**Background**

Crews who clear out old process plant often have to cut and remove pipework where nobody should stand: dust, contamination, loose steel overhead. They need a tethered, remotely driven demolition robot on tracks, with a working arm and a second boom that carries a camera. The buyers are decommissioning contractors with a small field workshop.

**Goals**

- Handle 20 kg, tool included, at full reach, and reach at least 1.75 m from the arm's shoulder to the grip.
- Cut with an ordinary 125 mm mains angle grinder, put it down and pick it up again unaided, and grip loose pieces up to 90 mm thick.
- Show the work from at least 1.7 m above the floor, from a viewpoint the arm does not block.
- Drive at 0.4 m/s or more.
- On a stop or loss of supply, hold the arm, boom and tracks where they are and stop the tool, which must not restart on reset. Stored pressure must be gone within 30 s. The operator must still see.

**Constraints**

- Pass an opening 900 mm wide; weigh no more than 550 kg without tether.
- Stay upright with 20 kg at full reach, in any direction, on a 10° slope.
- Supply comes from the buyer's power unit through a 30 m tether: oil at 19 l/min and up to 207 bar, return and drain lines, 230 V at 10 A, and data.
- Abrasive dust, sparks and dripping water.
- The arm must come off as one unit with hand tools.
- Emergency stop to ISO 13850.
- Ten machines a year. This is a premium product: dependability and repair count for more than price.
- The maker is a small special-machine builder with general metalworking, fabrication, finishing and assembly, and the trade's usual subcontractors for castings, forgings, mouldings, gears, heat treatment, electronics and hydraulics.

# The design

**What two metres of arm does to a narrow carrier**

The hard conflict is between the 900 mm opening and a load held far outside the tracks. I set the links at 980 mm, 590 mm and 124 mm, with 298 mm from the wrist's yaw axis to the grip. The elbow stops 15° short of straight, so the reach is about 1.98 m.

With estimated masses of 29 kg for the upper arm with its rams, 12 kg for the forearm and 12 kg for wrist and gripper, the level arm with 20 kg loads the shoulder with 9.81 × (29×0.49 + 12×1.28 + 12×1.77 + 20×1.98) = 890 N m. Every kilogram in the hand counts nearly four times as much as one in the upper arm, so the wrist has to be compact.

Arm and camera boom could stand one behind the other on the centreline. That is better for stability, but the upper arm would then stand in the picture. I put them side by side at the front, the arm 150 mm left of centre and the boom 165 mm right. The price is a grip that reaches 1.86 m beyond the left track's edge instead of 1.71 m.

Ballast pays for part of that: four 25.4 mm plates on the deck and three under it, about 77 kg. The deck plates lie at the left rear because the electrical boxes fill the right. That helps most against tipping forwards and only a little to the left.

The belts are 150 mm wide on 620 mm centres. Two 80 × 60 × 4 mm cross tubes join the track units to two keel plates. If the whole 500 kg hangs on one track, the tubes see 4,900 N × 160 mm / (2 × 19,900 mm³) = 20 MPa, so the cross tubes are not where this machine gives way.

**Where oil pushes and where it turns**

The supply is oil, so the heavy joints use it directly. For shoulder and elbow the choice is between rams and rotary actuators on the pivots. A vane unit leaks along its flat seals, and a shoulder that creeps moves the tool two metres away. Rams fit these joints' 120° and 125°, and they lie protected between the arm's side plates.

The 50 mm shoulder ram pushes with 1,963 mm² × 20.7 MPa = 40.6 kN. Its lever is 92 mm with the arm level, 54 mm at −30° and 48 mm at 90°, so it gives 3.7, 2.2 and 1.9 kN m against at most 0.89. The 40 mm elbow ram lifts by pulling, on its rod side, with 19.5 kN. At the two ends of travel that makes 780 and 670 N m against 330.

A 7 l/min servo valve moves the shoulder ram at 59 mm/s, or 37°/s with the arm level. The 50°/s I allow the joint is there only where the lever is shorter.

The wrist needs 200° in pitch and in yaw, which a ram on a crank cannot give. Two vane actuators share one body. Each makes 20.7 MPa × 42 mm × (36² − 16²)/2 mm² = 450 N m before friction, against about 100 N m from the loaded hand. Roll uses a short 50 cm³ orbital motor. I know of no catalogue motor this short, so a motor maker must build it to order.

Azimuth needs 270°. A worm-driven slewing ring would hold by itself, but a blow on the arm would go straight into its teeth. I use a double piston with a rack on a 17-tooth pinion: 26 kN × 34 mm = 880 N m, over 160 mm of travel. When locked it gives way through a relief at 230 bar.

The gripper's piston pulls two jaws shut with at least 1.6 kN each before friction. The jaws stay parallel and open 101 mm. Their slots take a 19 mm T-handle on the grinder's clamp, with 30° ramps to lead it in. Nothing else holds the grinder, so the robot can put it down.

**Tracks and camera**

A 200 cm³ motor drives each nine-tooth sprocket directly. At 0.5 m/s both motors take 18.5 l/min, nearly the whole supply, so fast driving and fast arm work exclude each other. The rated 300 N m on a 103 mm pitch radius is 2.9 kN of pull per track. The idler's recoil spring is preloaded to 5.9 kN so that normal driving does not compress it. At its stop the wire sees 8 × 7,600 × 48 / (π × 12³) = 540 MPa, and about 740 MPa inside the coil, which leaves very little margin: the wire's grade and its fatigue life between 5.9 and 7.6 kN have to be worked out before release.

The boom folds by a 32 mm ram, which gives 395 N m at the low end against less than 250. Slew, pan and tilt need little torque, so they use 24 V gearmotors. Worm gears hold pan and tilt; the slew motor has a brake.

**Stopping without letting go**

Each of the eight arm and boom valves sits on a block with two check cartridges, which supply pressure holds open. A stop opens the dump valve, vents the pressure line and shuts the cartridges. Spring brakes hold the tracks. The accumulator bleeds its 0.6 l through a 0.8 mm orifice at roughly 65 ml/s, so in about 10 s. The grinder's contactor needs a fresh command after a reset. Cameras and lamp have their own fuse and a buffer battery, and stay live.

**Ten a year**

No mould or casting pattern pays at this number. Most frame parts are S355, cut by laser or sawn, then welded and painted. The upper arm's sides are 15.9 mm 6061 plate: thick enough for bushes and threads without welded bosses, and under 50 MPa even if the ram's whole 3.7 kN m bends them at their screw holes; tripled at a hole's edge that is 150, against a yield point of about 275. The yoke and forearm sides are 7075. The main pivot pins are hardened stainless steel. The most loaded of their bushes, at the shoulder ram's anchor, carry 40,600 / (2 × 25 × 16.5) = 49 MPa. The wrist's bushes are worse off: I estimate 23 kN of side load from the oil on each, or 23,000 / (25 × 12) = 77 MPa. Such bushes bear about 140 MPa in slow movement, but their wear has to be worked out.

Motors, rams, valves, bearings, most seals and the sensors are bought. The oil lines climb a rail behind the column, arch over its top to the shoulder and run inside or along the arm, with slack loops at the wrist. The grinder's cord hangs free and must be watched. It must be led along the arm to the forearm, clear of the tracks, and a spring balancer there must keep the rest off the disc, with slack for putting the grinder down. How much slack the wrist's 340° of roll takes, and where the balancer can hang, has to be worked out.

The frame is welded and painted first. The track units are built on the bench, where grease pressure tensions the belts through a window in the outer plate. Valves, ballast, buffer battery and boxes go on the deck. The arm goes together on its pedestal: slewing drive, shoulder yoke, upper arm, then the forearm with wrist and hand. The boom follows, then hoses, bleeding and sensor zeroing.

**Against the brief**

- Payload: met at shoulder, elbow and wrist by the torques above. The jaws' hold on a loose 20 kg piece is to be tested.
- Reach: met, 1.98 m.
- Grip: met, 101 mm. Cutting with the grinder is missed as long as its cord hangs free, within reach of disc and tracks. With the cord led clear, cutting and picking the grinder up again are to be tested.
- Camera height: met, about 1.9 m in normal use; tilted straight down, the lens drops to 1.7 m, with no margin for tolerances or the belts' give, so the neck must become longer. Its top stands at about 2 m, so the boom folds forward for low doors. A clear view past the arm is to be tested, since the arm can swing across in front of the boom. With the jaws edge-on, the palm hides the grip from the hand camera. Which poses hide it from both cameras is to be worked out; if the work needs them, the hand camera must move.
- Speed: not shown. It is 0.5 m/s less leakage in the motors and servo valves; 0.4 m/s takes 14.8 l/min and leaves 4.2 for that leakage, which has to be added up from the makers' data.
- Width: met, about 820 mm over the hoses with arm and boom pointing ahead.
- Mass: to be weighed. It is about 480 kg by estimate, before the brakes and the ballast they call for.
- Slope: to be tested. With three deck plates the machine would tip ahead at 38 kg, so 20 kg would leave (38 − 20) × 2.05 = 37 kg m, enough for about 12°. The fourth plate adds 14.4 × 0.65 = 9.4 kg m, and I estimate tipping at 14°. Sideways it takes 47 kg to tip it, so ahead is the worse. That is still a thin margin, and each kilogram of roll brake in the hand will take about half a degree of it. How much more ballast that needs, out of the 70 kg still allowed, has to be worked out with the brake's weight. A tilt sensor warns, and beyond 10° the controller blocks reaching out, and slewing and driving until the arm is drawn in; neither holds a machine that already tips.
- Holding after a stop: missed in roll, otherwise to be tested. No oil-driven arm joint has a friction brake; the roll motor leaks inside and will creep under an off-centre load, and the vanes may. Roll needs a spring brake that oil pressure lifts, and so do pitch and yaw if they creep, at the cost of a longer and heavier wrist and hand, which have no room for them yet.
- Tool off, no restart, live picture: met by the circuit after a stop, though the disc runs down unbraked. That stays open: the run-down must be timed, and the buyer asked whether it will do or the grinder needs a brake. If the mains fails, the tool stops, and the picture would go with it if nothing on board stored electric power. So a buffer battery in front of the deck ballast feeds cameras, lamp and video encoder: met by calculation for an hour. They draw at most 36 W, and of its 75 Wh, age and losses leave 75 × 0.7 × 0.9 = 47 Wh. The console gets a battery of its own for the same hour. If only the oil fails, the oil sensor tells the controller, which switches the grinder off: to be tested.
- Pressure gone in 30 s: met by calculation for the accumulator, about 10 s. The oil locked in the joints stays under their load; whether that counts as stored pressure is a question for the buyer. For repairs each valve block has two bleed screws, which let it out when slackened half a turn, with arm and boom propped and the jaws empty. In the forearm they lie under the cover, in the upper arm under the web over the valves, which has no dowels and comes out.
- ISO 13850: to be tested on the finished circuit.
- Supply: met. The grinder's 1,100 W and the 360 W power supply stay within 2,300 W.
- Dust, sparks and water: to be tested; the boxes have gaskets, and the two on the deck have vents.
- Arm removal: met, with eight M12 screws from above once the lines are off; at nearly 80 kg it needs a hoist.
- Ten a year: met for the made parts, with no dedicated moulds; the roll motor still needs a maker.
- Dependability and repair: not shown. The lives of the recoil spring and of the wrist's bushes and seals have to be worked out, then an endurance run and repairs with a field workshop's tools tried.

The joints' ranges overlap, so the controller keeps arm, boom and column apart.

Not yet in the model that follows:
- Holding up its release: the cord's path and balancer, the longer camera neck, the roll brake, and the ballast that the brake's weight calls for.
- Waiting for the creep test: brakes for pitch and yaw.
- Waiting for the run-down time and the buyer's answer: a brake for the grinder.
- Waiting for the study of hidden poses: another place for the hand camera.

design.py (build123d, millimetres) builds the pieces and their assembly, and ends with product, the parts list, where each made piece names the folder of its shop programs. Its other words: bodies: what moves as one, the first standing still; joins: how the copies of a body hold; joints: a tree, each at 0 in the pose drawn; stops: copies that meet at the end of a range; loops: pins that close a linkage; couples: gears, screws, belts and cables; rolls: how it runs on the floor; springs: their two ends; cables: drawn only; order: each copy with the way it comes from, and how far; show: about six seconds of the product at work; along: threaded on before the wire is fixed; yearly: how many are made in a year; spec: the ratings, loads, sizes and flows of such a product; drives: what moves each axis; tools: tool points with their payload. Part 1 of 6:

FILE: design.py
"""Tethered tracked demolition robot: a hydraulic six-axis arm with gripper and grinder, and a four-axis camera boom."""

import math
from contextlib import contextmanager
from functools import cache
from typing import NamedTuple

from build123d import *


X, Y, Z = Vector(1, 0, 0), Vector(0, 1, 0), Vector(0, 0, 1)  # forward, left, up

# Stock sheet and plate
T2, T3, T5, T6, T8, T10, T13, T16, T19, T25 = 1.9, 3.04, 4.76, 6.35, 7.94, 9.53, 12.7, 15.88, 19.05, 25.4
LEAD = 0.5  # lead-in chamfer
PLAY = 0.05  # running fit, off the shaft
TIGHT, SNUG = 0.02, 0.012  # press fits; the lighter one is for small ball bearings and dowels
DRIVER_WAY = 13  # access hole for a straight driver

# Screws by thread: pitch, core drill, clearance hole, socket head diameter, key
METRIC = {3: (0.5, 2.5, 3.4, 5.5, 2.5), 4: (0.7, 3.3, 4.5, 7, 3), 5: (0.8, 4.2, 5.5, 8.5, 4), 6: (1, 5, 6.6, 10, 5),
          8: (1.25, 6.8, 9, 13, 6), 10: (1.5, 8.5, 11, 16, 8), 12: (1.75, 10.2, 13.5, 18, 10), 16: (2, 14, 17.5, 24, 14)}
DOG_SCREWS = {6: (10, 4, 3), 8: (16, 5.5, 4)}  # set screws ISO 4028 by thread: length, and the dog's diameter and length
DOG_SPARE = 0.5  # so much of a dog stays outside its hole

# Tracks: rubber belt 150 wide, 72 pitch, 30 links
BELT_W, LINK_PITCH, LINKS, SPROCKET_TEETH = 150, 72, 30, 9
BELT_IN, BELT_OUT, AXLE_Z = 90, 110, 121  # radii of the belt's inside, its outside and its tread
PITCH_R = LINK_PITCH * SPROCKET_TEETH / (2 * math.pi)
WHEEL_X = LINK_PITCH * (LINKS - SPROCKET_TEETH) / 4
TRACK_Y = 310
BEAM_GAP, BEAM_H = 80, 132
BEAM_OUT = BEAM_GAP / 2 + T10
ROLLER_D, ROLLER_XS = 90, (-180, 0, 180)
ROLLER_Z = ROLLER_D / 2 - BELT_IN
HORN_IN, HORN_OUT = 12, 21  # the belt's guide horns, from its middle
RECOIL, DRAW_BACK, TAKE_UP = 12, 20, 15  # the idler's travel on its spring, and each way on its grease cylinder
RECOIL_Z, YOKE_X, TENSION_BOLT_L = 25.5, 250, 300  # the spring's axis, the yoke's head, and the bolt that holds the spring shut
SPRING_D, SPRING_WIRE, SPRING_COILS, SPRING_FREE, SPRING_FITTED = 60, 12, 13.5, 273.5, 232  # 5.9 kN fitted, twice a track's rated pull
SEAT_X, STOP_TUBE_D, STOP_TUBE_WALL = YOKE_X - SPRING_FITTED, 32, 4
YOKE_GAP = BEAM_GAP - 2 * T10 - 0.6
YOKE_LOW, YOKE_HIGH, YOKE_NOSE, SLIDE_RAIL, SLIDE_L, SLIDE_PLAY = -22, 40, 22, (8, 12), 150, 0.3  # the yoke's arms slide between rails
ROLLER_W, ROLLER_WAIST, IDLER_W, IDLER_WAIST = 78, 58, 59, 120
GUARD_OFF = 16
CROSS_XS, CROSS_Z, CROSS_W, CROSS_H = (-170, 200), 24, 80, 60  # cross tubes
CROSS_HALF = TRACK_Y - BEAM_OUT - T13
KEEL_Y, BUMPER_X, BUMPER_Z, BUMPER_D = 150, 470, 140, 33.7

# Deck and what stands on it
DECK_Z, BOX_H, SHELF_H = 262, 160, 170
WHITE_AT, WHITE_SIZE = (-124, -212), (272, 236)
RED_AT, RED_SIZE = (-353, -235), (178, 190)
SHELF_AT, SHELF_SIZE = (-272, -5), (350, 160)
BALLAST_AT, BALLAST_SIZE, BALLAST_COUNT = (-275, 218), (330, 220), 4
WEIGHT_AT, WEIGHT_SIZE, WEIGHT_COUNT = (-372, -31), (150, 218), 3  # more ballast, under the deck
RIB_XS, RIB_H = (285, 375), 70  # under the pedestals
COLUMN_X, COLUMN_W, COLUMN_H = 158, 100, 690
RAIL_AT, RAIL_SIZE, RAIL_H, CLAMP_ZS = (-84, -20), (16, 25), 720, (665, 805, 945)
ACCUMULATOR_AT, ACCUMULATOR_D, FOOT_TOP, BAND_Z = (112, -100), 92, 470, 905
STAY_Y = -232
TETHER_END = (-560, 25, 500)  # its sleeve opens here
BOARD_L, BOARD_W, BOARD_HOLES, BOARD_LIFT = 120, 80, (110, 70), 10

# Work arm: lengths between the axes, pose, ranges
ARM_AT, SHOULDER_X, SHOULDER_Z = (330, 150), 118, 675
UPPER_L, FORE_L, WRIST_L, GRIP_X = 980, 590, 124, 298
AZIMUTH, ELEVATION, FORE_SLOPE, HAND_SLOPE = 16, 74.5, -26.5, 13
AZIMUTH_RANGE, ELEVATION_RANGE, ELBOW_RANGE = 270, (-30, 90), (-140, -15)
PITCH_RANGE, YAW_RANGE, ROLL_RANGE = (-147, 53), (-100, 100), (-170, 170)
FORE_GAP = 76  # between the forearm's plates, and between the yoke's cheeks
FORE_OUT = FORE_GAP / 2 + T16
UPPER_IN = FORE_OUT + 2.2  # a bush's flange and play
UPPER_OUT = UPPER_IN + T16
SHOULDER_PIN, ELBOW_PIN, CAP_D, CAP_T = 35, 30, 56, 8
BUSH_WALL, TANG_W, TANG_L = 1.5, 16, 5.5  # lined bushes on the rams' pins; the anchor pins' ends key into their caps
SHOULDER_CRANK, ELBOW_CRANK = (50, -87), (-78, 17)  # from the pivot, on yoke and forearm
SHOULDER_RAM_AT, ELBOW_RAM_AT = (503, -34), (545, 18)  # on the upper arm
EDGE, WEB_INSET = 4, 5  # bevel of the links' plates; webs lie this far inside their edges

# Azimuth drive: pinion and rack between two pistons
AZ_BASE_Z, AZ_BASE_T, AZ_FLANGE_D, AZ_H, AZ_HALF = 421, 30, 210, 96, 72
AZ_Z = AZ_BASE_Z + AZ_BASE_T + AZ_H / 2  # the rack's axis
AZ_MODULE, AZ_TEETH, AZ_FACE, AZ_BACKLASH = 4, 17, 36, 0.16
AZ_R = AZ_MODULE * AZ_TEETH / 2
AZIMUTH_MID = 180 - 7 * 360 / AZ_TEETH  # the rack is centred with the arm turned this far outboard
RACK_X, RACK_BORE, RACK_HALF, RACK_GAPS = -42, 40, 135, 17
RACK_TUBE_D, RACK_TUBE_FROM, RACK_TUBE_TO, RACK_CAP_T = 50, 40, 221, 18
RACK_D, RACK_GUIDE_D, RACK_WINDOW = 39.75, 44, 68  # it runs in a bronze guide behind the mesh, and on wear rings in the cylinders
WEAR_RING, RACK_SEAL = (RACK_HALF - 4, 4, 36.9), (RACK_HALF - 10, 3.2, 32.5)  # middle, width and root of their grooves
CAP_SPIGOT_D, CAP_GROOVE_D, CAP_GROOVE_DEPTH = RACK_BORE - 0.1, 44.1, 1.15  # the cap's O-ring lies round its spigot, and the tube's end bears outside it
CUP_Z = 26  # seats of the taper roller bearings
FOOT_Z, FOOT_H = 565, 60

# Wrist: two vane actuators
VANE_BORE, VANE_HUB, VANE_W, VANE_T, VANE_SHAFT, VANE_SQUARE = 72, 32, 42, 22, 25, 20
VANE_SEAL, VANE_GROOVE = 5, (7, 4.4)  # a square seal round the vane's sides and tip: squeezed 12%, it fills 81% of its groove
VANE_GAP = 0.1  # round hub and tip, so that only the seals touch the anodised chamber
STRIP, STRIP_SLOT = (3, 3.5), (4.2, 3)  # width and depth of the abutment's seal and of its slot: squeezed 11%, it fills 81%
HUB_RING_T, HUB_RECESS = 1.25, 2.4  # a PTFE ring fills the recess's width, and the O-ring behind it presses it on the hub
VANE_SWING, CORNER_R, RELIEF_R = 204, 6.5, 7  # from stop to stop; hollow corners, and the edges that face them
RING_D, COVER_T, WRIST_TRACK_R = 104, 15, 28  # the last is the ring potentiometer's track
THRUST_T, DUST_RING, DUST_CORD, DUST_GROOVE = 0.5, 65, 4, 1.5
PITCH_MID = sum(PITCH_RANGE) / 2

# Hand, from the yaw axis
BASE_X, BARREL_X, MOTOR_X, BARREL_END, BARREL_D, PALM_X, PALM_T = 55, 75, 123, 166, 112, 180, 11
ROLL_SEATS, ROLL_SEALS, ROLL_FEEDS = (130, 159), (141, 148, 155), (144.5, 151.5)
ROLL_D, ROLL_GROOVE_W, ROLL_SEAL_D, ROLL_FEED_D, ROLL_SPIGOT = 50, 2.2, 54.9, 52.5, 4  # the spindle, the barrel's grooves round it, the motor's spigot
ROLL_TRACK_R, ROLL_DUST_RING, ROLL_STOP_R, ROLL_FLANGE_R, ROLL_SQUARE, ROLL_MOTOR_D, ROLL_MOTOR_L = 36, 81, 47.5, 53, 24, 88, 40
GRIP_BORE, GRIP_ROD, GRIP_FLOOR, GRIP_STROKE, GLAND_T, GLAND_NOSE = 28, 12, 143.5, 18, 6, 19
CRANK_AT, LINK_AT, LINK_L, JAW_SHUT, CRANK_ARM = (209, 27), (195, 46), 60, -7, 18
CRANK_SWING = math.degrees(math.atan(GRIP_STROKE / 2 / CRANK_ARM))
CROSSHEAD_AT = (CRANK_AT[0] - GRIP_STROKE / 2, CRANK_AT[1] - CRANK_ARM)
HANDLE, HANDLE_LEAD, GRINDER_AT, GRINDER_D = 19, 3, (379, -78, 30), 60
DISC_D, GRINDER_NOSE, GUARD_TURN = 125, 30, 25  # the disc cuts 32 deep; its guard opens forward and down

# Camera boom
BOOM_AT, BOOM_SLEW, PEDESTAL_W = (362, -165), 28, 100
SLEW_RANGE, PAN_RANGE, TILT_RANGE = (-52, 38), (-170, 170), (-90, 90)
SLEW_STOP_R, HEAD_STOP_R = 69, 26  # stop pins
SLEW_Z, SLEW_CAP_T, SLEW_HUB, SLEW_T, TABLE_T = 509, 22, 44, 15, 32
FOLD_AT, FOLD_CRANK, FOLD_RAM_AT = (112, 630), (-35, 42), (-5, 411)
TURRET_GAP = 30
SPINE_IN = TURRET_GAP / 2 + T13 + 1.7
SPINE_OUT = SPINE_IN + T8
SPINE_SPACERS = [(9, 112), (-35, 440), (8, 445), (-81, 833), (-100, 975)]
FOLD_PINS, FOLD_JOURNAL, KEEPER_L = [(0, 0), FOLD_RAM_AT], 16, 22  # the pivot and the ram's anchor
SPINE_POINTS = [(7, 145), (-24, 167), (-14, 56)]  # spare fixing points, closed by screws
BOOM_BOX_AT, BOOM_BOX_LEAN, BOOM_BOX_D = (-190, 685), 8, 88
PAN_AT, NECK_H, HEAD_DROP, TILT = (-194, -SPINE_OUT - 74, 944), 86, 118, 23
WALL, CASE_H, BOSS_H, FLANGE_H = 28, 87, 10, 9  # pan and tilt drives, from the top of the bearing boss
CASE_MID, HEAD_BEARING_D, HEAD_BEARING_W = (CASE_H + BOSS_H) / 2, 42, 12
HEAD_MODULE, HEAD_PINION, HEAD_WHEEL, HEAD_BACKLASH = 1.25, 18, 54, 0.08
HEAD_CENTRES = HEAD_MODULE * (HEAD_PINION + HEAD_WHEEL) / 2
MOTOR_PLATE_Z = -WALL - 20


class Ram(NamedTuple):
    """A welded oil cylinder with a bushed cross tube at each end."""
    bore: float
    rod: float
    stroke: float
    closed: float
    pin: float
    base_w: float
    eye_w: float
    ports_turned: float = 0


SHOULDER_RAM = Ram(50, 30, 185, 411, 25, 2 * (UPPER_IN - BUSH_WALL) - 1, FORE_GAP - 1)
ELBOW_RAM = Ram(40, 20, 152, 360, 20, 2 * (UPPER_IN - BUSH_WALL) - 1, FORE_GAP - 1)
FOLD_RAM = Ram(32, 20, 80, 369, 20, 2 * SPINE_IN - 1, TURRET_GAP - 1, -90)  # it bottoms 2 degrees past each end of the fold


# ---------------------------------------------------------------- sketches and features

def at(point, way=Z, x_dir=None):
    """A place on a face; way points out of it."""
    return Plane(point, x_dir=x_dir, z_dir=way).location


def polar(r, angle, centre=(0, 0)):
    return centre[0] + r * math.cos(math.radians(angle)), centre[1] + r * math.sin(math.radians(angle))


def circle_of(count, d, z, way=Z, start=0):
    return [at((*polar(d / 2, start + 360 * k / count), z), way) for k in range(count)]


def four(a, b, centre=(0, 0)):
    return [(centre[0] + i * a / 2, centre[1] + j * b / 2) for i, j in ((-1, -1), (1, -1), (1, 1), (-1, 1))]


def deeper(places, depth):
    return [place * Pos(0, 0, -depth) for place in places]


def closed_face(ends):
    """A face from its corners, each as (start, middle of its arc or None, end), joined by straight lines."""
    edges = []
    for (a, middle, b), (following, _, _) in zip(ends, ends[1:] + ends[:1]):
        if (a - b).length > 1e-6:
            edges.append(Edge.make_three_point_arc(a, middle, b) if middle else Edge.make_line(a, b))
        if (b - following).length > 1e-6:
            edges.append(Edge.make_line(b, following))
    return Face(Wire(edges))


def outline(*corners, r=0, bevel=False):
    """A polygon through (x, y) or (x, y, radius); with bevel the third number is a chamfer."""
    points, ends = [Vector(c[0], c[1]) for c in corners], []
    for k, corner in enumerate(corners):
        p, size = points[k], corner[2] if len(corner) > 2 else r
        u, v = (points[k - 1] - p).normalized(), (points[(k + 1) % len(points)] - p).normalized()
        half = math.radians(u.get_angle(v)) / 2
        back = size if bevel else size / math.tan(half)
        middle = None if bevel or not size else p + (u + v).normalized() * (size / math.sin(half) - size)
        ends.append((p + u * back, middle, p + v * back))
    return closed_face(ends)


def wrap(*circles):
    """The outline of a band round circles (x, y, radius), anticlockwise; a negative radius makes a hollow corner."""
    normals = []
    for (x0, y0, r0), (x1, y1, r1) in zip(circles, circles[1:] + circles[:1]):
        normals.append(math.atan2(y1 - y0, x1 - x0) - math.acos((r0 - r1) / math.hypot(x1 - x0, y1 - y0)))
    ends = []
    for k, (x, y, r) in enumerate(circles):
        start = normals[k - 1]
        sweep = (normals[k] - start) % math.tau if r > 0 else -((start - normals[k]) % math.tau)
        ends.append(tuple(Vector(x + r * math.cos(start + f * sweep), y + r * math.sin(start + f * sweep)) for f in (0, 0.5, 1)))
    return closed_face(ends)


def inset(corners, distance):
    """The corners of a convex polygon whose sides have moved inward."""
    p, out = [Vector(*c) for c in corners], []
    for before, corner, after in zip(p[-1:] + p, p, p[1:] + p[:1]):
        u, v = (before - corner).normalized(), (after - corner).normalized()
        out.append(tuple(corner + (u + v) * distance / u.cross(v).length)[:2])
    return out


def disc(d, centre=(0, 0)):
    return Face(Wire.make_circle(d / 2, Plane((*centre, 0))))


def oblong(a, b, centre=(0, 0), r=0):
    return outline(*four(a, b, centre), r=r)


def slot(a, b, width):
    return wrap((*a, width / 2), (*b, width / 2))


def along_x(face, x0, x1, mode=Mode.ADD):
    extrude(Plane.YZ.offset(x0) * face, amount=x1 - x0, dir=X, mode=mode)


def along_y(face, y0, y1, mode=Mode.ADD):
    extrude(Plane.XZ.offset(-y0) * face, amount=y1 - y0, dir=Y, mode=mode)


def along_z(face, z0, z1, mode=Mode.ADD):
    extrude(Plane.XY.offset(z0) * face, amount=z1 - z0, dir=Z, mode=mode)


def turned(*profile, mode=Mode.ADD):
    """Revolves (radius, z) or (radius, z, chamfer) about z."""
    revolve(Plane.XZ * outline(*profile, bevel=True), axis=Axis.Z, mode=mode)


def groove(r, z, width, root):
    """The corners of a ring groove in a turned profile, from the top down."""
    return [(r, z + width / 2), (root / 2, z + width / 2), (root / 2, z - width / 2), (r, z - width / 2)]


def bore(places, d, depth, lead=0):
    with Locations(*places):
        Cylinder(d / 2, depth, align=(Align.CENTER, Align.CENTER, Align.MAX), mode=Mode.SUBTRACT)
        if lead:
            Cone(d / 2, d / 2 + lead, lead, align=(Align.CENTER, Align.CENTER, Align.MAX), mode=Mode.SUBTRACT)


def drill(places, d, depth):
    """A hole with the drill's point."""
    bore(places, d, depth)
    with Locations(*deeper(places, depth)):
        Cone(0, d / 2, 0.3 * d, align=(Align.CENTER, Align.CENTER, Align.MAX), mode=Mode.SUBTRACT)


def thread(places, d, depth, pitch=None):
    """A blind tapped hole, drilled two pitches deeper."""
    bore(places, d, depth)
    bore(places, d - pitch if pitch else METRIC[d][1], depth + 2 * (pitch or METRIC[d][0]))


def stop_track(r, width, start, end):
    """The curved groove in which a stop pin runs, from one angle to the other."""
    with BuildSketch(mode=Mode.PRIVATE) as track:
        SlotArc(Edge.make_three_point_arc(*[polar(r, a) for a in (start, (start + end) / 2, end)]), width)
    return track.face()


def shaft_keyway(width, r, z0, z1, depth, side=1):
    """For a parallel key to DIN 6885 A, on the +x or the -x side."""
    along_x(slot((0, z0 + width / 2), (0, z1 - width / 2), width), *sorted((side * (r - depth), side * (r + 1))), Mode.SUBTRACT)


def hub_keyway(width, to, z0, z1, side=1):
    along_z(oblong(to, width, (side * to / 2, 0)), z0, z1, Mode.SUBTRACT)


def gear(module, teeth, backlash):
    """A 20 degree involute spur gear as the hob leaves it, with a tooth on +x."""
    r, angle = module * teeth / 2, math.radians(20)
    base, root, tip = r * math.cos(angle), r - 1.25 * module, r + module
    involute = lambda a: math.tan(a) - a
    half = lambda q: math.degrees((math.pi * module / 2 - backlash) / (2 * r) + involute(angle) - involute(math.acos(min(base / q, 1))))
    low = max(base, root)
    flank = [low + (tip - low) * (k / 5) ** 1.5 for k in range(6)]
    blend = 0.5 * module * (low > root)
    edges, step, foot = [], 360 / teeth, math.degrees(0.72 * blend / root)
    for k in range(teeth):
        p = lambda q, a: Vector(*polar(q, k * step + a))
        for way in (-1, 1):
            edges.append(Edge.make_spline([p(q, way * half(q)) for q in flank]))
            if blend:
                edges.append(Edge.make_line(p(root + blend, way * half(low)), p(low, way * half(low))))
                edges.append(Edge.make_three_point_arc(*[p(root + blend * f, way * (half(low) + foot * g)) for f, g in ((1, 0), (0.33, 0.33), (0, 1))]))
        edges.append(Edge.make_three_point_arc(p(tip, -half(tip)), p(tip, 0), p(tip, half(tip))))
        edges.append(Edge.make_three_point_arc(p(root, half(low) + foot), p(root, step / 2), p(root, step - half(low) - foot)))
    return Face(Wire(edges))


class Bolts(NamedTuple):
    """Screws through a piece of thickness grip into the piece behind it; places lie on the outer face."""
    places: list
    d: int
    grip: float
    length: int
    sink: float = 0
    head: str = "ISO4762"

    def moved(self, *frames):
        return self._replace(places=[frame * place for frame in frames for place in self.places])

    @property
    def depth(self):
        return self.length - self.grip + self.sink + 2 * METRIC[self.d][0]


def clear(bolts):
    bore(bolts.places, METRIC[bolts.d][2], bolts.grip)
    if bolts.sink:
        bore(bolts.places, METRIC[bolts.d][3] + 1, bolts.sink)


def tap(bolts, through=None):
    if through:
        bore(deeper(bolts.places, bolts.grip), bolts.d, through)
    else:
        thread(deeper(bolts.places, bolts.grip), bolts.d, bolts.depth)


class Tray(NamedTuple):
    """A sheet with its edges folded down: outside corners of the top, height, thickness, and the edges that have a wall."""
    corners: list
    height: float
    t: float
    walls: tuple = (0, 1, 2, 3)

    @property
    def radius(self):
        return 1.5 * self.t

    def flat(self):
        """Corners of the top between the bends."""
        p, n, out = [Vector(*c) for c in self.corners], len(self.corners), []
        back = lambda k: (self.radius + self.t) * (k % n in self.walls)
        for k in range(n):
            u, v = (p[k - 1] - p[k]).normalized(), (p[(k + 1) % n] - p[k]).normalized()
            out.append(p[k] + (u * back(k) + v * back(k - 1)) / u.cross(v).length)
        return out

    def folds(self):
        """Each bend's two ends, short of a corner relief, and how far its wall reaches past them."""
        p, n = self.flat(), len(self.corners)
        boxed = len(self.walls) == n
        for k in self.walls:
            way = (p[(k + 1) % n] - p[k]).normalized()
            yield p[k] + way * self.t * boxed, p[(k + 1) % n] - way * self.t * boxed, (self.t + self.radius - 0.3) * boxed


def fold(tray):
    """The tray with its top face at z = 0, as it leaves the brake. A box's corner seams and reliefs are then welded shut and dressed."""
    t, r = tray.t, tray.radius
    along_z(outline(*[(p.X, p.Y) for p in tray.flat()]), -t, 0)
    for a, b, past in tray.folds():
        way = (b - a).normalized()
        plane = Plane(a, x_dir=way.cross(Z), z_dir=-way)
        low = -r - t - (t if past else tray.height - r - t)
        extrude(plane * outline((0, 0), (r + t, 0, r + t), (r + t, low), (r, low), (r, -t, r), (0, -t)), amount=(b - a).length, dir=way)
        if past:
            wall = outline((r, low), (r + t, low), (r + t, -tray.height), (r, -tray.height))
            extrude(plane.offset(past) * wall, amount=(b - a).length + 2 * past, dir=way)


def box_tube(w, h, wall):
    return oblong(w, h, r=2 * wall) - oblong(w - 2 * wall, h - 2 * wall, r=wall)


def hexagon(flats):
    return outline(*[polar(flats / math.sqrt(3), 60 * k) for k in range(6)])


# ---------------------------------------------------------------- catalogue units, to their data sheets

CLIP20_T = 1.2  # ring thickness
CLIP20_LUG = 4  # height of the lugs, across the ring
CLIP20_B = 2.6  # ring's width opposite the gap
CLIP20_HOLE = 2  # plier holes
CLIP20_WIDE = 4  # width of a lug, along the ring
CLIP20_GROOVE = 19  # groove diameter
CLIP20_GAP = 3.6  # gap between the lugs, fitted


def make_clip20_ring():
    inner = CLIP20_GROOVE / 2  # it sits on the groove's floor
    across = CLIP20_GAP / 2 + CLIP20_WIDE / 2  # from the middle to a plier hole
    with BuildPart() as ring:
        with BuildSketch() as flat:
            with Locations((0, 0.2 * CLIP20_B)):
                Circle(inner + 0.8 * CLIP20_B)  # off centre: the ring thins towards its lugs
            with Locations((-across, -0.6 * inner), (across, -0.6 * inner)):
                Rectangle(CLIP20_WIDE, inner + CLIP20_LUG, align=(Align.CENTER, Align.MAX))
            Circle(inner + CLIP20_LUG, mode=Mode.INTERSECT)
            Circle(inner, mode=Mode.SUBTRACT)
            Rectangle(CLIP20_GAP, inner + 2 * CLIP20_LUG, align=(Align.CENTER, Align.MAX), mode=Mode.SUBTRACT)
            fillet(flat.vertices(), 0.15 * CLIP20_B)
            down = math.sqrt((inner + CLIP20_LUG - CLIP20_HOLE) ** 2 - across**2)
            with Locations((-across, -down), (across, -down)):
                Circle(CLIP20_HOLE / 2, mode=Mode.SUBTRACT)  # for the pliers
        extrude(amount=CLIP20_T)
    return ring.part

TAPER_BORE = 50  # bore
TAPER_OD = 90  # outside diameter
TAPER_T = 21.75  # width in all, back to back
TAPER_B = 20  # width of the inner ring
TAPER_CW = 17  # width of the outer ring
TAPER_RI = 1.5  # inner ring: corner radius at the back, smallest
TAPER_RO = 1.5  # outer ring: corner radius at the back, smallest
TAPER_ROLLER = 9.4  # roller diameter, middle
TAPER_N = 20  # rollers
TAPER_ANGLE = 15.996  # outer raceway from the axis
TAPER_LEAN = 14.12  # roller axis from the shaft's axis
TAPER_APEX = -127.99  # height where the cones meet
TAPER_S = 143.474  # from there to the roller's middle


def make_taper_outer_ring():
    slope = math.tan(math.radians(TAPER_ANGLE))
    with BuildPart() as ring:
        Cylinder(TAPER_OD / 2, TAPER_CW, align=(Align.CENTER, Align.CENTER, Align.MIN))
        fillet(ring.edges().filter_by(GeomType.CIRCLE).sort_by(Axis.Z)[0], TAPER_RO)
        Cone(0.04 - TAPER_APEX * slope, 0.04 + (TAPER_CW - TAPER_APEX) * slope, TAPER_CW, align=(Align.CENTER, Align.CENTER, Align.MIN), mode=Mode.SUBTRACT)
    return ring.part


def make_taper_inner_ring():
    half = math.radians(TAPER_ANGLE - TAPER_LEAN)  # the roller's own taper
    slope = math.tan(math.radians(TAPER_LEAN) - half)
    long = 0.68 * TAPER_B
    low, high = TAPER_T - 0.87 * TAPER_B, TAPER_T - 0.19 * TAPER_B  # the raceway lies between two ribs
    r_low, r_high = (low - TAPER_APEX) * slope + 0.05, (high - TAPER_APEX) * slope + 0.05
    cage = (TAPER_BORE + TAPER_OD) / 4 + 0.2 * TAPER_ROLLER
    flare = 0.41 * TAPER_B * math.tan(math.radians(TAPER_LEAN))
    with BuildPart() as ring:
        with Locations((0, 0, (low + high) / 2)):
            Cone(cage - flare, cage + flare, 0.82 * TAPER_B)
            Cone(cage - flare - 0.12 * TAPER_ROLLER, cage + flare - 0.12 * TAPER_ROLLER, 0.82 * TAPER_B, mode=Mode.SUBTRACT)
        with Locations(*[Rot(0, 0, 360 * k / TAPER_N) * Pos(0, 0, TAPER_APEX) * Rot(0, TAPER_LEAN, 0) * Pos(0, 0, TAPER_S) for k in range(TAPER_N)]):
            Cone((TAPER_S - long / 2) * math.tan(half), (TAPER_S + long / 2) * math.tan(half), long)
        with BuildSketch(Plane.XZ):
            Polygon((TAPER_BORE / 2, TAPER_T - TAPER_B), (r_low + 0.12 * TAPER_ROLLER, TAPER_T - TAPER_B), (r_low + 0.12 * TAPER_ROLLER, low), (r_low, low), (r_high, high),
                    (r_high + 0.35 * TAPER_ROLLER, high), (r_high + 0.35 * TAPER_ROLLER, TAPER_T), (TAPER_BORE / 2, TAPER_T), align=None)
        revolve(axis=Axis.Z)
        fillet(ring.edges().filter_by(GeomType.CIRCLE).group_by(Axis.Z)[-1].sort_by(SortBy.RADIUS)[0], TAPER_RI)
    return ring.part

SLEWING_D = 55  # bore
SLEWING_OD = 120  # outer diameter
SLEWING_B = 15  # width
SLEWING_PITCH = 85  # rollers' circle
SLEWING_ROLLER = 6.0  # roller diameter, about
SLEWING_N = 8  # holes in each ring
SLEWING_PCI = 65  # inner ring's holes' circle
SLEWING_TH = 5  # inner ring's thread, right through
SLEWING_PCO = 105  # outer ring's holes' circle
SLEWING_HOLE = 5.5  # outer ring's screw hole
SLEWING_HEAD = 9.5  # counterbore diameter
SLEWING_SINK = 5.4  # counterbore depth


def make_slewing_outer_ring():
    p, h, c = SLEWING_PITCH / 2, SLEWING_ROLLER * 0.707, SLEWING_B / 2
    with BuildPart() as ring:
        with BuildSketch(Plane.XZ):
            with BuildLine():  # the V is the rollers' track
                Polyline((p + 0.25, 0), (SLEWING_OD / 2, 0), (SLEWING_OD / 2, SLEWING_B), (p + 0.25, SLEWING_B), (p + 0.25, c + h), (p + 0.25 + h, c), (p + 0.25, c - h), close=True)
            make_face()
        revolve(axis=Axis.Z)
        chamfer(ring.edges().filter_by(GeomType.CIRCLE).group_by(SortBy.RADIUS)[-1], SLEWING_B * 0.05)
        with Locations((0, 0, SLEWING_B)):
            with PolarLocations(SLEWING_PCO / 2, SLEWING_N):
                CounterBoreHole(SLEWING_HOLE / 2, SLEWING_HEAD / 2, SLEWING_SINK)
    return ring.part


def make_slewing_inner_ring():
    p, h, c = SLEWING_PITCH / 2, SLEWING_ROLLER * 0.707, SLEWING_B / 2
    with BuildPart() as ring:
        with BuildSketch(Plane.XZ):
            with BuildLine():
                Polyline((SLEWING_D / 2, 0), (p - 0.25, 0), (p - 0.25, c - h), (p, c - h), (p + h, c), (p, c + h), (p - 0.25, c + h), (p - 0.25, SLEWING_B), (SLEWING_D / 2, SLEWING_B), close=True)
            make_face()
        revolve(axis=Axis.Z)
        chamfer(ring.edges().filter_by(GeomType.CIRCLE).group_by(SortBy.RADIUS)[0], SLEWING_B * 0.05)
        with PolarLocations(SLEWING_PCI / 2, SLEWING_N):
            Cylinder(SLEWING_TH / 2, 2 * SLEWING_B, mode=Mode.SUBTRACT)  # tapped through
    return ring.part

WORM_BOX_L = 58  # gearbox length
WORM_BOX_W = 40  # gearbox width
WORM_BOX_H = 33  # gearbox height
WORM_END = 18  # from the shaft to the gearbox's far end
WORM_MOTOR = 31.5  # motor diameter
WORM_MOTOR_L = 52  # motor length
WORM_SHAFT = 8  # output shaft's diameter
WORM_OUT = 15  # shaft beyond the mounting face
WORM_FLAT = 7  # shaft across its flat
WORM_FLAT_L = 12  # length of the flat
WORM_BACK = 0  # shaft beyond the other side (0 = one shaft end)
WORM_BOSS = 13  # diameter of the bush round the shaft
WORM_BOSS_H = 1  # height of that bush
WORM_HX = 48  # fixing holes, along the gearbox
WORM_HY = 30  # fixing holes, across
WORM_SCREW = 4  # fixing thread, metric coarse
WORM_DEEP = 6  # depth of the thread


def make_worm_gearbox():
    mid = WORM_END - WORM_BOX_L / 2
    with BuildPart() as gearbox:
        with Locations((mid, 0, -WORM_BOX_H / 2)):
            Box(WORM_BOX_L, WORM_BOX_W, WORM_BOX_H)
        fillet(gearbox.edges().filter_by(Axis.Z), 3)
        with BuildSketch(Plane.XY.offset(-2)):
            with Locations((mid, 0)):
                RectangleRounded(WORM_BOX_L, WORM_BOX_W, 3)
                RectangleRounded(WORM_BOX_L - 0.8, WORM_BOX_W - 0.8, 2.6, mode=Mode.SUBTRACT)
        extrude(amount=-0.4, mode=Mode.SUBTRACT)  # the joint under the cover plate
        with Locations((0, 0, WORM_BOSS_H / 2)):
            Cylinder(WORM_BOSS / 2, WORM_BOSS_H)
        with Locations((0, 0, -WORM_BOX_H / 2)):
            Cylinder(WORM_SHAFT / 2 + 0.05, 2 * WORM_BOX_H, mode=Mode.SUBTRACT)
        with Locations(*[(mid + x * WORM_HX / 2, y * WORM_HY / 2, -WORM_DEEP / 2) for x in (-1, 1) for y in (-1, 1)]):
            Cylinder(WORM_SCREW / 2, WORM_DEEP, mode=Mode.SUBTRACT)
    return gearbox.part


def make_worm_motor():
    back = WORM_END - WORM_BOX_L - WORM_MOTOR_L
    with BuildPart() as motor:
        with Locations(Location((back + WORM_MOTOR_L / 2, 0, -WORM_BOX_H / 2), (0, 90, 0))):
            Cylinder(WORM_MOTOR / 2, WORM_MOTOR_L)
        fillet(motor.faces().sort_by(Axis.X)[0].edges(), 1.5)
        with Locations(Location((back - 1.2, 0, -WORM_BOX_H / 2), (0, 90, 0))):
            Cylinder(WORM_MOTOR * 0.2, 2.4)  # the rear bearing
    return motor.part


def make_worm_tags():
    back = WORM_END - WORM_BOX_L - WORM_MOTOR_L
    with BuildPart() as tags:
        with Locations((back - 4, WORM_MOTOR * 0.33, -WORM_BOX_H / 2), (back - 4, -WORM_MOTOR * 0.33, -WORM_BOX_H / 2)):
            Box(8, 0.5, 2.8)
            Cylinder(0.6, 3, rotation=(90, 0, 0), mode=Mode.SUBTRACT)
    return tags.part


def make_worm_shaft():
    with BuildPart() as shaft:
        with Locations((0, 0, (WORM_OUT - WORM_BOX_H - WORM_BACK) / 2)):
            Cylinder(WORM_SHAFT / 2, WORM_OUT + WORM_BOX_H + WORM_BACK)
        chamfer(shaft.edges().filter_by(GeomType.CIRCLE), 0.4)
        with Locations((WORM_FLAT, 0, WORM_OUT - WORM_FLAT_L / 2)):
            Box(WORM_SHAFT, WORM_SHAFT, WORM_FLAT_L, mode=Mode.SUBTRACT)
        if WORM_BACK:
            with Locations((WORM_FLAT, 0, WORM_FLAT_L / 2 - WORM_BOX_H - WORM_BACK)):
                Box(WORM_SHAFT, WORM_SHAFT, WORM_FLAT_L, mode=Mode.SUBTRACT)
    return shaft.part


# ---------------------------------------------------------------- standard parts

@cache
def make_screw(head, d, length):
    head_d, key = METRIC[d][3:]
    with BuildPart() as screw:
        turned((0, 0), (d / 2, 0), (d / 2, -length, min(0.6, d / 8)), (0, -length))
        if head == "ISO4762":
            turned((0, 0), (head_d / 2, 0), (head_d / 2, d, d / 10), (0, d))
            along_z(hexagon(key), 0.45 * d, d, Mode.SUBTRACT)
        elif head == "ISO7380":
            r = {3: 2.85, 4: 3.8, 5: 4.75}.get(d, 0.875 * d)
            turned((0, 0), (r, 0), (r, 0.08 * d), (0.8 * r, 0.33 * d), (0.42 * r, 0.55 * d), (0, 0.55 * d))
            along_z(hexagon(0.6 * d), 0.15 * d, d, Mode.SUBTRACT)
        elif head == "ISO4017":
            along_z(hexagon(1.5 * d), 0, 0.625 * d)
        else:
            along_z(hexagon(d / 2), -0.45 * min(length, 1.4 * d), 0, Mode.SUBTRACT)
        if head == "ISO4028":
            _, dog_d, dog_l = DOG_SCREWS[d]
            along_z(disc(2 * d) - disc(dog_d), -length, dog_l - length, Mode.SUBTRACT)
    return screw.part


@cache
def make_nut(d, flats, height):
    with BuildPart() as nut:
        along_z(hexagon(flats) - disc(d), 0, height)
    return nut.part


@cache
def make_lock_nut(d, flats, body, height):
    """ISO 7040, with its nylon insert on top."""
    with BuildPart() as nut:
        along_z(hexagon(flats), 0, body)
        turned((0, body), (0.47 * flats, body), (0.4 * flats, height), (0, height))
        bore([Pos(0, 0, height)], d, height)
    return nut.part


@cache
def make_ring(inside, outside, height):
    """A bearing's ring, a plain bush, a seal or a sleeve, standing on z = 0."""
    with BuildPart() as ring:
        along_z(disc(outside) - disc(inside), 0, height)
    return ring.part


def make_split_ring(inside, outside, height):
    with BuildPart() as ring:
        along_z(disc(outside) - disc(inside) - oblong(outside, 0.3, (outside / 2, 0)), 0, height)
    return ring.part


@cache
def make_o_ring(inside, cord):
    with BuildPart() as ring:
        Torus((inside + cord) / 2, cord / 2)
    return ring.part


@cache
def make_dowel(d, length):
    with BuildPart() as dowel:
        turned((0, 0), ((d + SNUG) / 2, 0, d / 10), ((d + SNUG) / 2, length, d / 10), (0, length))
    return dowel.part


def make_e_clip():
    with BuildPart() as clip:
        along_z(disc(12) - disc(6) - oblong(12, 5.2, (6, 0)), 0, 0.7)
    return clip.part


@cache
def make_key(width, height, length):
    with BuildPart() as key:
        along_x(slot((0, width / 2), (0, length - width / 2), width), 0, height)
    return key.part


@cache
def make_flanged_bush(d, outside, length, flange):
    wall, r = (outside - d) / 2, outside / 2 + TIGHT
    with BuildPart() as bush:
        turned((d / 2, wall - length), (r, wall - length, 0.4), (r, 0), (flange / 2, 0), (flange / 2, wall), (d / 2, wall, wall / 2))
    return bush.part


@cache
def make_standoff(d, flats, length, stud):
    with BuildPart() as standoff:
        along_z(hexagon(flats), 0, length)
        along_z(disc(d), -stud, 0)
        bore([Pos(0, 0, length)], d, 2.3 * d)
    return standoff.part


def make_grommet(hole, wall):
    r = hole / 2
    with BuildPart() as grommet:
        turned((r - 3, 3, 1), (r + 4, 3, 1), (r + 4, 0), (r + 0.3, 0), (r + 0.3, -wall - 2, 1), (r - 3, -wall - 2))
    return grommet.part


def make_eye_bolt():
    """To DIN 580, M10."""
    with BuildPart() as eye:
        turned((0, -17), (5, -17, 0.6), (5, 0), (12.5, 0), (12.5, 8, 2), (0, 8))
        with Locations(at((0, 0, 24), Y)):
            Torus(17.5, 5)
    return eye.part


POT_SHAFT = 18
POT_BOLTS = Bolts([at((x, 0, 3)) for x in (-19, 19)], 3, 3, 6)


def make_potentiometer():
    """Its face lies on z = 0 and its shaft points down."""
    with BuildPart() as case:
        along_z(wrap((-19, 0, 4.5), (0, -1, 13), (19, 0, 4.5), (0, 1, 13)), 0, 3)
        turned((0, 3), (13, 3), (13, 16, 1.5), (0, 16))
        clear(POT_BOLTS)
        bore([at((0, 0, 0), -Z)], 6.1, 10)
    return case.part


def make_potentiometer_shaft():
    with BuildPart() as shaft:
        turned((0, 9.9), (2.98, 9.9), (2.98, -POT_SHAFT, 0.5), (0, -POT_SHAFT))
    return shaft.part


COUPLING_D, COUPLING_L, COUPLING_HUB = 12, 25, 7
COUPLING_SCREW = Bolts([at((0, COUPLING_D / 2 - TIGHT, -COUPLING_HUB / 2), Y)], 3, 0, 3, head="ISO4026")


def make_sensor_coupling():
    """Two hubs and a bellows, hanging from z = 0."""
    with BuildPart() as coupling:
        along_z(disc(COUPLING_D - PLAY) - disc(6), -COUPLING_L, 0)
        for z in range(COUPLING_HUB, COUPLING_L - COUPLING_HUB, 2):
            along_z(disc(COUPLING_D) - disc(8), -z - 1, -z, Mode.SUBTRACT)
        along_z(disc(7.5), COUPLING_HUB - COUPLING_L, -COUPLING_HUB, Mode.SUBTRACT)
        bore(COUPLING_SCREW.places, 3, 4)
    return coupling.part


P_CLIP_D, P_CLIP_W, P_CLIP_T, P_CLIP_EYE = 16, 20, 2, (-20, 11)


def make_p_clip():
    """Its screw stands on the origin, and the lines run along y."""
    x, z = P_CLIP_EYE
    with BuildPart() as clip:
        along_y(disc(2 * z, P_CLIP_EYE) + outline((x, 0), (10, 0), (10, P_CLIP_T), (x, P_CLIP_T)) - disc(P_CLIP_D, P_CLIP_EYE), -P_CLIP_W / 2, P_CLIP_W / 2)
        fillet(clip.edges().filter_by(Axis.Z).group_by(Axis.X)[-1], 8)
        bore([Pos(0, 0, P_CLIP_T)], 8.4, P_CLIP_T)
    return clip.part


def clip_bolt(place):
    return Bolts(deeper([place], -P_CLIP_T), 8, P_CLIP_T, 10, head="ISO7380")


def make_wiper():
    with BuildPart() as wiper:
        turned((0, 0), (0.8, 0), (1.5, 0.8), (1.5, 1.6), (3, 1.6), (3, 12), (0, 12))
        along_z(hexagon(3), 9, 12, Mode.SUBTRACT)
    return wiper.part


GLAND_L, PLUG_L = 44, 57


def make_gland():
    with BuildPart() as gland:
        along_z(disc(20), -9, 0)
        along_z(hexagon(24), 0, 6)
        turned((0, 6), (10, 6), (10, 14), (12.5, 14), (12.5, 30, 4), (8, 30), (8, GLAND_L, 1), (0, GLAND_L))
        bore([Pos(0, 0, GLAND_L)], 10, GLAND_L + 9)
    return gland.part


def make_connector(d=20):
    """A panel socket with its plug in it."""
    r = d / 2
    with BuildPart() as plug:
        along_z(disc(d), -9, 0)
        along_z(hexagon(1.2 * d), 0, 4)
        turned((0, 4), (r - 1, 4), (r - 1, 10), (r + 2, 10), (r + 2, 26, 1), (r - 0.5, 26), (r - 0.5, 48, 3), (r - 4.5, 48), (r - 4.5, PLUG_L), (0, PLUG_L))
        bore([Pos(0, 0, PLUG_L)], r - 1.8, PLUG_L + 9)
    return plug.part


def make_vent_plug():
    with BuildPart() as plug:
        along_z(disc(20), -9, 0)
        along_z(hexagon(24), 0, 5)
        turned((0, 5), (11, 5), (11, 12, 2), (0, 12))
    return plug.part


def ram_sizes(ram):
    """Tube diameter, eye diameter, from a pin to the shoulder behind it, and the barrel's front."""
    eye = ram.pin + 14
    return ram.bore + 10, eye, eye / 2 + 6, ram.closed - eye / 2 - 18


def ram_ports(ram):
    tube, eye, neck, front = ram_sizes(ram)
    return [Rot(ram.ports_turned, 0, 0) * at((x, tube / 2 + 6, 0), Y) for x in (neck + 18, neck + ram.stroke + 56)]


@cache
def make_ram_barrel(ram):
    tube, eye, neck, front = ram_sizes(ram)
    with BuildPart() as barrel:
        along_x(disc(tube), neck, front)
        along_x(oblong(ram.rod, eye - 8), 0, neck)
        along_y(disc(eye), -ram.base_w / 2, ram.base_w / 2)
        with Locations(*ram_ports(ram)):
            Cylinder(9, 12, align=(Align.CENTER, Align.CENTER, Align.MAX))
        bore(ram_ports(ram), 10, 8)
        along_y(disc(ram.pin + 2 * BUSH_WALL), -ram.base_w / 2, ram.base_w / 2, Mode.SUBTRACT)
        along_x(disc(ram.bore), neck + 18, neck + ram.stroke + 52, Mode.SUBTRACT)
        along_x(disc(ram.rod + 0.1), neck + 18, front, Mode.SUBTRACT)
    return barrel.part


@cache
def make_ram_rod(ram):
    tube, eye, neck, front = ram_sizes(ram)
    with BuildPart() as rod:
        along_x(disc(ram.bore - 0.1), neck + 18, neck + 52)
        along_x(disc(ram.rod), neck + 18, ram.closed)
        along_y(disc(eye, (ram.closed, 0)), -ram.eye_w / 2, ram.eye_w / 2)
        along_y(disc(ram.pin + 2 * BUSH_WALL, (ram.closed, 0)), -ram.eye_w / 2, ram.eye_w / 2, Mode.SUBTRACT)
    return rod.part


def make_ram_bush(d):
    return make_ring(d, d + 2 * (BUSH_WALL + TIGHT), d)


def make_anchor_bush(d):
    return make_flanged_bush(d, d + 2 * BUSH_WALL, 16.5, d + 10)


# ---------------------------------------------------------------- valve station: servo valve on a block with two lock valves

BLOCK_L, BLOCK_W, BLOCK_H, GALLERY_Z, PORT_CIRCLE = 80, 40, 26, 9.5, 12.2  # face to ISO 10372 size 01
PILOT_D, LOCK_L, LOCK_SEAL = 8, 22, 19.5  # the bore for pistons and cartridge noses; a cartridge's reach, and its O-ring's
VALVE_BOLTS = Bolts([at((*p, BLOCK_H + 16)) for p in four(23.8, 26.2)], 4, BLOCK_H + 16, 50)
LOCK_PLACES = [at((s * BLOCK_L / 2, 0, GALLERY_Z), X * s) for s in (-1, 1)]
FEED_PORTS = [at((0, s * BLOCK_W / 2, GALLERY_Z), Y * s) for s in (-1, 1)]  # pressure, return
WORK_PORTS = [at((s * 29, 0, BLOCK_H)) for s in (-1, 1)]
BLEED_PLACES = [at((s * 29, 14, BLOCK_H), Vector(0, 9.5, 16)) for s in (-1, 1)]  # slanted, so that a key passes the hose ends
BLEED_SINK, BLEED_SEAT = 2, 5.55  # a bleed screw's head under the face, and its seat under its head


def make_lock_valve_block():
    """Oil from the servo valve enters each cartridge's nose, and leaves by its side for the work port."""
    with BuildPart() as block:
        along_z(oblong(BLOCK_L, BLOCK_W), 0, BLOCK_H)
        clear(VALVE_BOLTS)
        for port, end in zip(circle_of(4, PORT_CIRCLE, BLOCK_H), ((14.5, 0), (0, 9.8), (-14.5, 0), (0, -9.8))):
            slant = port.position - Vector(*end, GALLERY_Z)
            bore(deeper([at(port.position, slant)], -2), 3.5, slant.length + 2)
        thread(FEED_PORTS, 10, 8, 1)
        bore(FEED_PORTS[:1], 2.5, BLOCK_W / 2)  # supply pressure, to the backs of the pilot pistons
        bore(LOCK_PLACES, 12, 7)
        drill(LOCK_PLACES, 11, 16)
        bore(LOCK_PLACES[:1], PILOT_D, BLOCK_L)
        bore(WORK_PORTS, 8, 8.5)
        bore(WORK_PORTS, 7, BLOCK_H - GALLERY_Z)
        bore(deeper(BLEED_PLACES, -2), 5, 2 + BLEED_SINK + BLEED_SEAT)
        bore(BLEED_PLACES, 2, 18.5)  # to the locked oil round the cartridge
    return block.part


def make_servo_valve():
    with BuildPart() as valve:
        along_z(oblong(34, 38, r=3), BLOCK_H, BLOCK_H + 16)
        along_z(oblong(15, 38, r=3), BLOCK_H + 16, BLOCK_H + 24)
        turned((0, BLOCK_H + 16), (12.5, BLOCK_H + 16), (12.5, BLOCK_H + 40, 3), (0, BLOCK_H + 40))  # torque motor's cap
        clear(VALVE_BOLTS)
    return valve.part


def make_bleed_screw():
    """Its cone shuts the drilling; slackened half a turn, it lets the locked oil weep out along its thread."""
    with BuildPart() as screw:
        turned((0, 0), (2.5, 0), (2.5, -4), (0.5, -6), (0, -6))
        along_z(hexagon(2.5), -2.5, 0, Mode.SUBTRACT)
    return screw.part


def make_pilot_piston():
    """Supply pressure drives it 2 mm into its lock valve and holds that open; without supply the valve shuts."""
    r, end = (PILOT_D - TIGHT) / 2, BLOCK_L / 2 - LOCK_L - 0.05
    with BuildPart() as piston:
        turned((0, 0), (1.5, 0), (1.5, 1.5), (r, 1.5), (r, 8), (1, 8), (1, end), (0, end))
    return piston.part


def make_lock_valve():
    nose = (PILOT_D - PLAY) / 2
    with BuildPart() as valve:
        turned((0, 0), (6, 0), (6, -6), (nose, -6), (nose, 0.7 - LOCK_SEAL), (3.2, 0.7 - LOCK_SEAL), (3.2, -0.7 - LOCK_SEAL), (nose, -0.7 - LOCK_SEAL), (nose, -LOCK_L, LEAD), (0, -LOCK_L))
        along_z(hexagon(15), 0, 4)
        along_z(hexagon(5), 1, 4, Mode.SUBTRACT)
    return valve.part


# ---------------------------------------------------------------- driver board

BOARD_PLACES = [at((*p, 0)) for p in four(*BOARD_HOLES)]
BOARD_BOLTS = Bolts(deeper(BOARD_PLACES, -BOARD_LIFT - 1.6), 3, 1.6, 6)
BOARD_PLUGS = [Pos(x, y, 12) for x, y in ((-50, 0), (-33, 31), (-11, 31), (11, 31), (33, 31), (-33, -31), (-11, -31), (11, -31), (33, -31))]  # supply and bus, outputs, inputs


def make_driver_board():
    with BuildPart() as board:
        along_z(oblong(BOARD_L, BOARD_W), 0, 1.6)
        bore(deeper(BOARD_PLACES, -1.6), 3.2, 1.6)
    return board.part


# ---------------------------------------------------------------- track units: origin midway between the axles

def on_belt(s):
    """The place s along the belt's pitch line, brought in to the line of the axles; z points outward."""
    arc, run = math.pi * PITCH_R, 2 * WHEEL_X
    s = (s + arc / 2) % (2 * arc + 2 * run)
    half, s = divmod(s, arc + run)
    place = Pos(-WHEEL_X, 0, 0) * Rot(0, math.degrees(s / PITCH_R) - 180, 0) if s < arc else Pos(s - arc - WHEEL_X, 0, 0)
    return Rot(0, 180 * half, 0) * place


def make_track_belt():
    loop = lambda r: slot((-WHEEL_X, 0), (WHEEL_X, 0), 2 * r)
    links = [k * LINK_PITCH for k in range(LINKS)]
    with BuildPart() as belt:
        along_y(loop(BELT_OUT) - loop(BELT_IN), -BELT_W / 2, BELT_W / 2)
        with Locations(*[on_belt(s + LINK_PITCH * (1 + side) / 4) * Pos(0, side * 43, BELT_OUT + 4) for s in links for side in (-1, 1)]):
            Box(30, 62, 16)  # tread, staggered
        along_y(loop(AXLE_Z), -BELT_W / 2, BELT_W / 2, Mode.INTERSECT)
        with Locations(*[on_belt(s + LINK_PITCH / 2) * Pos(0, side * (HORN_IN + HORN_OUT) / 2, BELT_IN - 6) for s in links for side in (-1, 1)]):
            Box(26, HORN_OUT - HORN_IN, 16)  # guide horns of the steel inserts
        with Locations(*[on_belt(s) * Pos(0, 0, PITCH_R) for s in links]):
            Box(40, 21, 40, mode=Mode.SUBTRACT)  # windows for the sprocket
    return belt.part


SPROCKET_HUB, HUB_BACK, DISC_FLOOR = 60, -36, 22
SPROCKET_BOLTS = Bolts(circle_of(6, 84, DISC_FLOOR), 10, DISC_FLOOR + T19 / 2, 45)
SHAFT_END, MOTOR_SHAFT, MOTOR_KEYWAY = 8.5, 32, (10, 19.3)  # key DIN 6885 10 x 8
SHAFT_BOLT = Bolts([at((0, 0, DISC_FLOOR))], 8, DISC_FLOOR - SHAFT_END, 30)
MOTOR_BOLTS = Bolts([at((0, y, -BEAM_OUT - 16), -Z) for y in (-53.2, 53.2)], 12, 16, 40)  # SAE A two-bolt flange
MOTOR_PORTS = [at((-55, y, -BEAM_OUT - 155), -X) for y in (-14, 14)]


def make_sprocket():
    with BuildPart() as sprocket:
        with BuildSketch(Plane.XY.offset(-T19 / 2)):
            Circle(BELT_IN)
            with PolarLocations(0, SPROCKET_TEETH):
                add(outline((80, -18), (107, -8, 4), (107, 8, 4), (80, 18)))
            Circle(SPROCKET_HUB / 2 + 0.2, mode=Mode.SUBTRACT)
        extrude(amount=T19)
        clear(SPROCKET_BOLTS)
    return sprocket.part

def make_sprocket_hub():
    r, back = SPROCKET_HUB / 2, -T19 / 2 - 12
    with BuildPart() as hub:
        turned((MOTOR_SHAFT / 2, HUB_BACK, LEAD), (r, HUB_BACK, 1), (r, back), (55, back, 1), (55, -T19 / 2, LEAD), (r, -T19 / 2), (r, 9, 1), (MOTOR_SHAFT / 2, 9, LEAD))
        hub_keyway(*MOTOR_KEYWAY, HUB_BACK, 9)
        tap(SPROCKET_BOLTS, 12)
    return hub.part


def make_sprocket_disc():
    with BuildPart() as support:
        turned((0, T19 / 2), (57, T19 / 2, 1), (57, 31), (87, 47), (87, 56, 2), (52, 56, 2), (52, DISC_FLOOR), (0, DISC_FLOOR))
        clear(SPROCKET_BOLTS)
        clear(SHAFT_BOLT)
    return support.part


def make_track_motor():
    face = -BEAM_OUT
    with BuildPart() as motor:
        along_z(wrap((0, -53.2, 13), (1, 0, 47), (0, 53.2, 13), (-1, 0, 47)), face - 16, face)
        turned((0, face + 6), (82.55 / 2, face + 6, 1), (82.55 / 2, face), (43, face), (43, face - 75), (41, face - 75), (41, face - 80),
               (43, face - 80), (43, face - 185, 4), (0, face - 185))  # spigot, brake, gear set
        along_z(oblong(30, 56, (-40, 0), 5), face - 180, face - 130)  # port face with its counterbalance valve
        bore(MOTOR_PORTS, 12, 10)
        clear(MOTOR_BOLTS)
        bore([Pos(0, 0, face + 6)], 38.1, 50)
    return motor.part


def make_track_motor_shaft():
    r = (MOTOR_SHAFT - TIGHT) / 2
    with BuildPart() as shaft:
        turned((0, -BEAM_OUT - 43.9), (19, -BEAM_OUT - 43.9), (19, HUB_BACK), (r, HUB_BACK), (r, SHAFT_END, LEAD), (0, SHAFT_END))
        along_x(slot((0, HUB_BACK + 5.5), (0, SHAFT_END - 6), MOTOR_KEYWAY[0] - TIGHT), 11, 19)  # its key
        bore([Pos(0, 0, SHAFT_END)], 8, 21)
    return shaft.part


def track_wheel(d, width, waist):
    """Two treads that straddle the belt's guide horns and run on its unbroken rubber, on two bearings 6204."""
    seat, side = (47 - SNUG) / 2, width / 2
    half = [(20.5, side - 14), (seat, side - 14), (seat, side, LEAD), (d / 2, side, LEAD), (d / 2, HORN_OUT + 1), (waist / 2, HORN_OUT + 1)]
    with BuildPart() as wheel:
        turned(*half, *[(p[0], -p[1], *p[2:]) for p in half[::-1]])
    return wheel.part


def make_idler():
    return track_wheel(2 * BELT_IN, IDLER_W, IDLER_WAIST)


def make_bottom_roller():
    return track_wheel(ROLLER_D, ROLLER_W, ROLLER_WAIST)


def axle_bolts(length):
    return [Bolts([at((0, 0, s * (length / 2 + T10)), Z * s)], 10, T10, 25) for s in (-1, 1)]


def axle(length, width):
    half = [(0, length / 2), (10 + SNUG / 2, length / 2, LEAD), (10 + SNUG / 2, width / 2 - 14), (12.5, width / 2 - 14)]
    with BuildPart() as pin:
        turned(*half, *[(p[0], -p[1], *p[2:]) for p in half[::-1]])
        for bolts in axle_bolts(length):
            tap(bolts)
    return pin.part


def make_roller_axle():
    return axle(BEAM_GAP, ROLLER_W)


def make_idler_axle():
    return axle(YOKE_GAP, IDLER_W)


def make_idler_yoke_arm():
    with BuildPart() as arm:
        along_y(outline((YOKE_X, YOKE_LOW), (WHEEL_X + YOKE_NOSE, YOKE_LOW), (WHEEL_X + YOKE_NOSE, YOKE_HIGH), (YOKE_X, YOKE_HIGH), r=4), -T10 / 2, T10 / 2)
        bore([at((WHEEL_X, T10 / 2, 0), Y)], 11, T10)
    return arm.part


def make_idler_yoke_head():
    with BuildPart() as head:
        along_x(oblong(YOKE_GAP, 66, (0, 15)), YOKE_X, YOKE_X + T19)
        bore([at((YOKE_X, 0, RECOIL_Z), -X)], 18, T19)
    return head.part


def make_slide_rail():
    """One over and one under each arm of the yoke. They take the idler's weight and the moment of the spring, which lies above the axle."""
    front = WHEEL_X + YOKE_NOSE + TAKE_UP
    with BuildPart() as rail:
        along_x(oblong(*SLIDE_RAIL), front - SLIDE_L, front)
    return rail.part


def make_recoil_spring():
    with BuildPart() as spring:
        along_z(disc(SPRING_D) - disc(SPRING_D - 2 * SPRING_WIRE), 0, SPRING_FITTED)
    return spring.part


def make_spring_seat():
    with BuildPart() as seat:
        along_z(disc(SPRING_D) - disc(16.5), 0, T8)
    return seat.part


def make_recoil_stop():
    """Inside the spring: the yoke lands on it at 7.6 kN."""
    with BuildPart() as tube:
        along_z(disc(STOP_TUBE_D) - disc(STOP_TUBE_D - 2 * STOP_TUBE_WALL), 0, SPRING_FITTED - RECOIL)
    return tube.part


# The grease cylinder stands on the bulkhead, with z toward the idler and its valve toward +x
GREASE_D, GREASE_FLOOR, PLUNGER_D, PLUNGER_L, PLUNGER_SOCKET, VALVE_RISE = 50, 26, 30, 70, 16, 15
GREASE_L, CUP_D, CUP_H = GREASE_FLOOR + PLUNGER_L, 40, 7  # rod seal 30 x 40 x 7
CUP_GROOVE = (GREASE_L - 14, GREASE_L - 6)
BULKHEAD_X = YOKE_X + T19 - TENSION_BOLT_L + PLUNGER_SOCKET - DRAW_BACK - GREASE_L  # its front face
GREASE_PORT = at((GREASE_D / 2 - 1.5, 0, GREASE_FLOOR - 3), X)
GREASE_BOLTS = Bolts(circle_of(2, 30, -T13, -Z), 6, T13, 20)


def grease_place(x, s):
    """Its valve looks out of the window on side s."""
    return at((x, 0, RECOIL_Z), X, Vector(0, *polar(1, 90 - s * (90 - VALVE_RISE))))


def make_grease_cylinder():
    """107 bar in it hold the 7.6 kN of full recoil."""
    r, inside, (start, end) = GREASE_D / 2, PLUNGER_D / 2, CUP_GROOVE
    with BuildPart() as cylinder:
        turned((0, 0), (r, 0, 1), (r, GREASE_L, 1), (inside, GREASE_L, LEAD), (inside, end), (CUP_D / 2, end), (CUP_D / 2, start), (inside, start), (inside, GREASE_FLOOR), (0, GREASE_FLOOR))
        tap(GREASE_BOLTS)
        along_x(oblong(GREASE_D, 20, (0, GREASE_PORT.position.Z)), GREASE_PORT.position.X, r, Mode.SUBTRACT)  # a flat for the valve's sealing ring
        bore([GREASE_PORT], 10, 8)  # M10 x 1
        drill([GREASE_PORT], 9, 15)
    return cylinder.part


def make_grease_plunger():
    """The tension bolt's tail stands in its socket."""
    r = PLUNGER_D / 2 - PLAY
    with BuildPart() as plunger:
        turned((0, 0), (r - 1.5, 0), (r, 4), (r, PLUNGER_L, LEAD), (9, PLUNGER_L, 2), (9, PLUNGER_L - PLUNGER_SOCKET), (0, PLUNGER_L - PLUNGER_SOCKET))
    return plunger.part


def make_grease():
    with BuildPart() as grease:
        along_z(disc(PLUNGER_D), GREASE_FLOOR, GREASE_FLOOR + DRAW_BACK)
    return grease.part
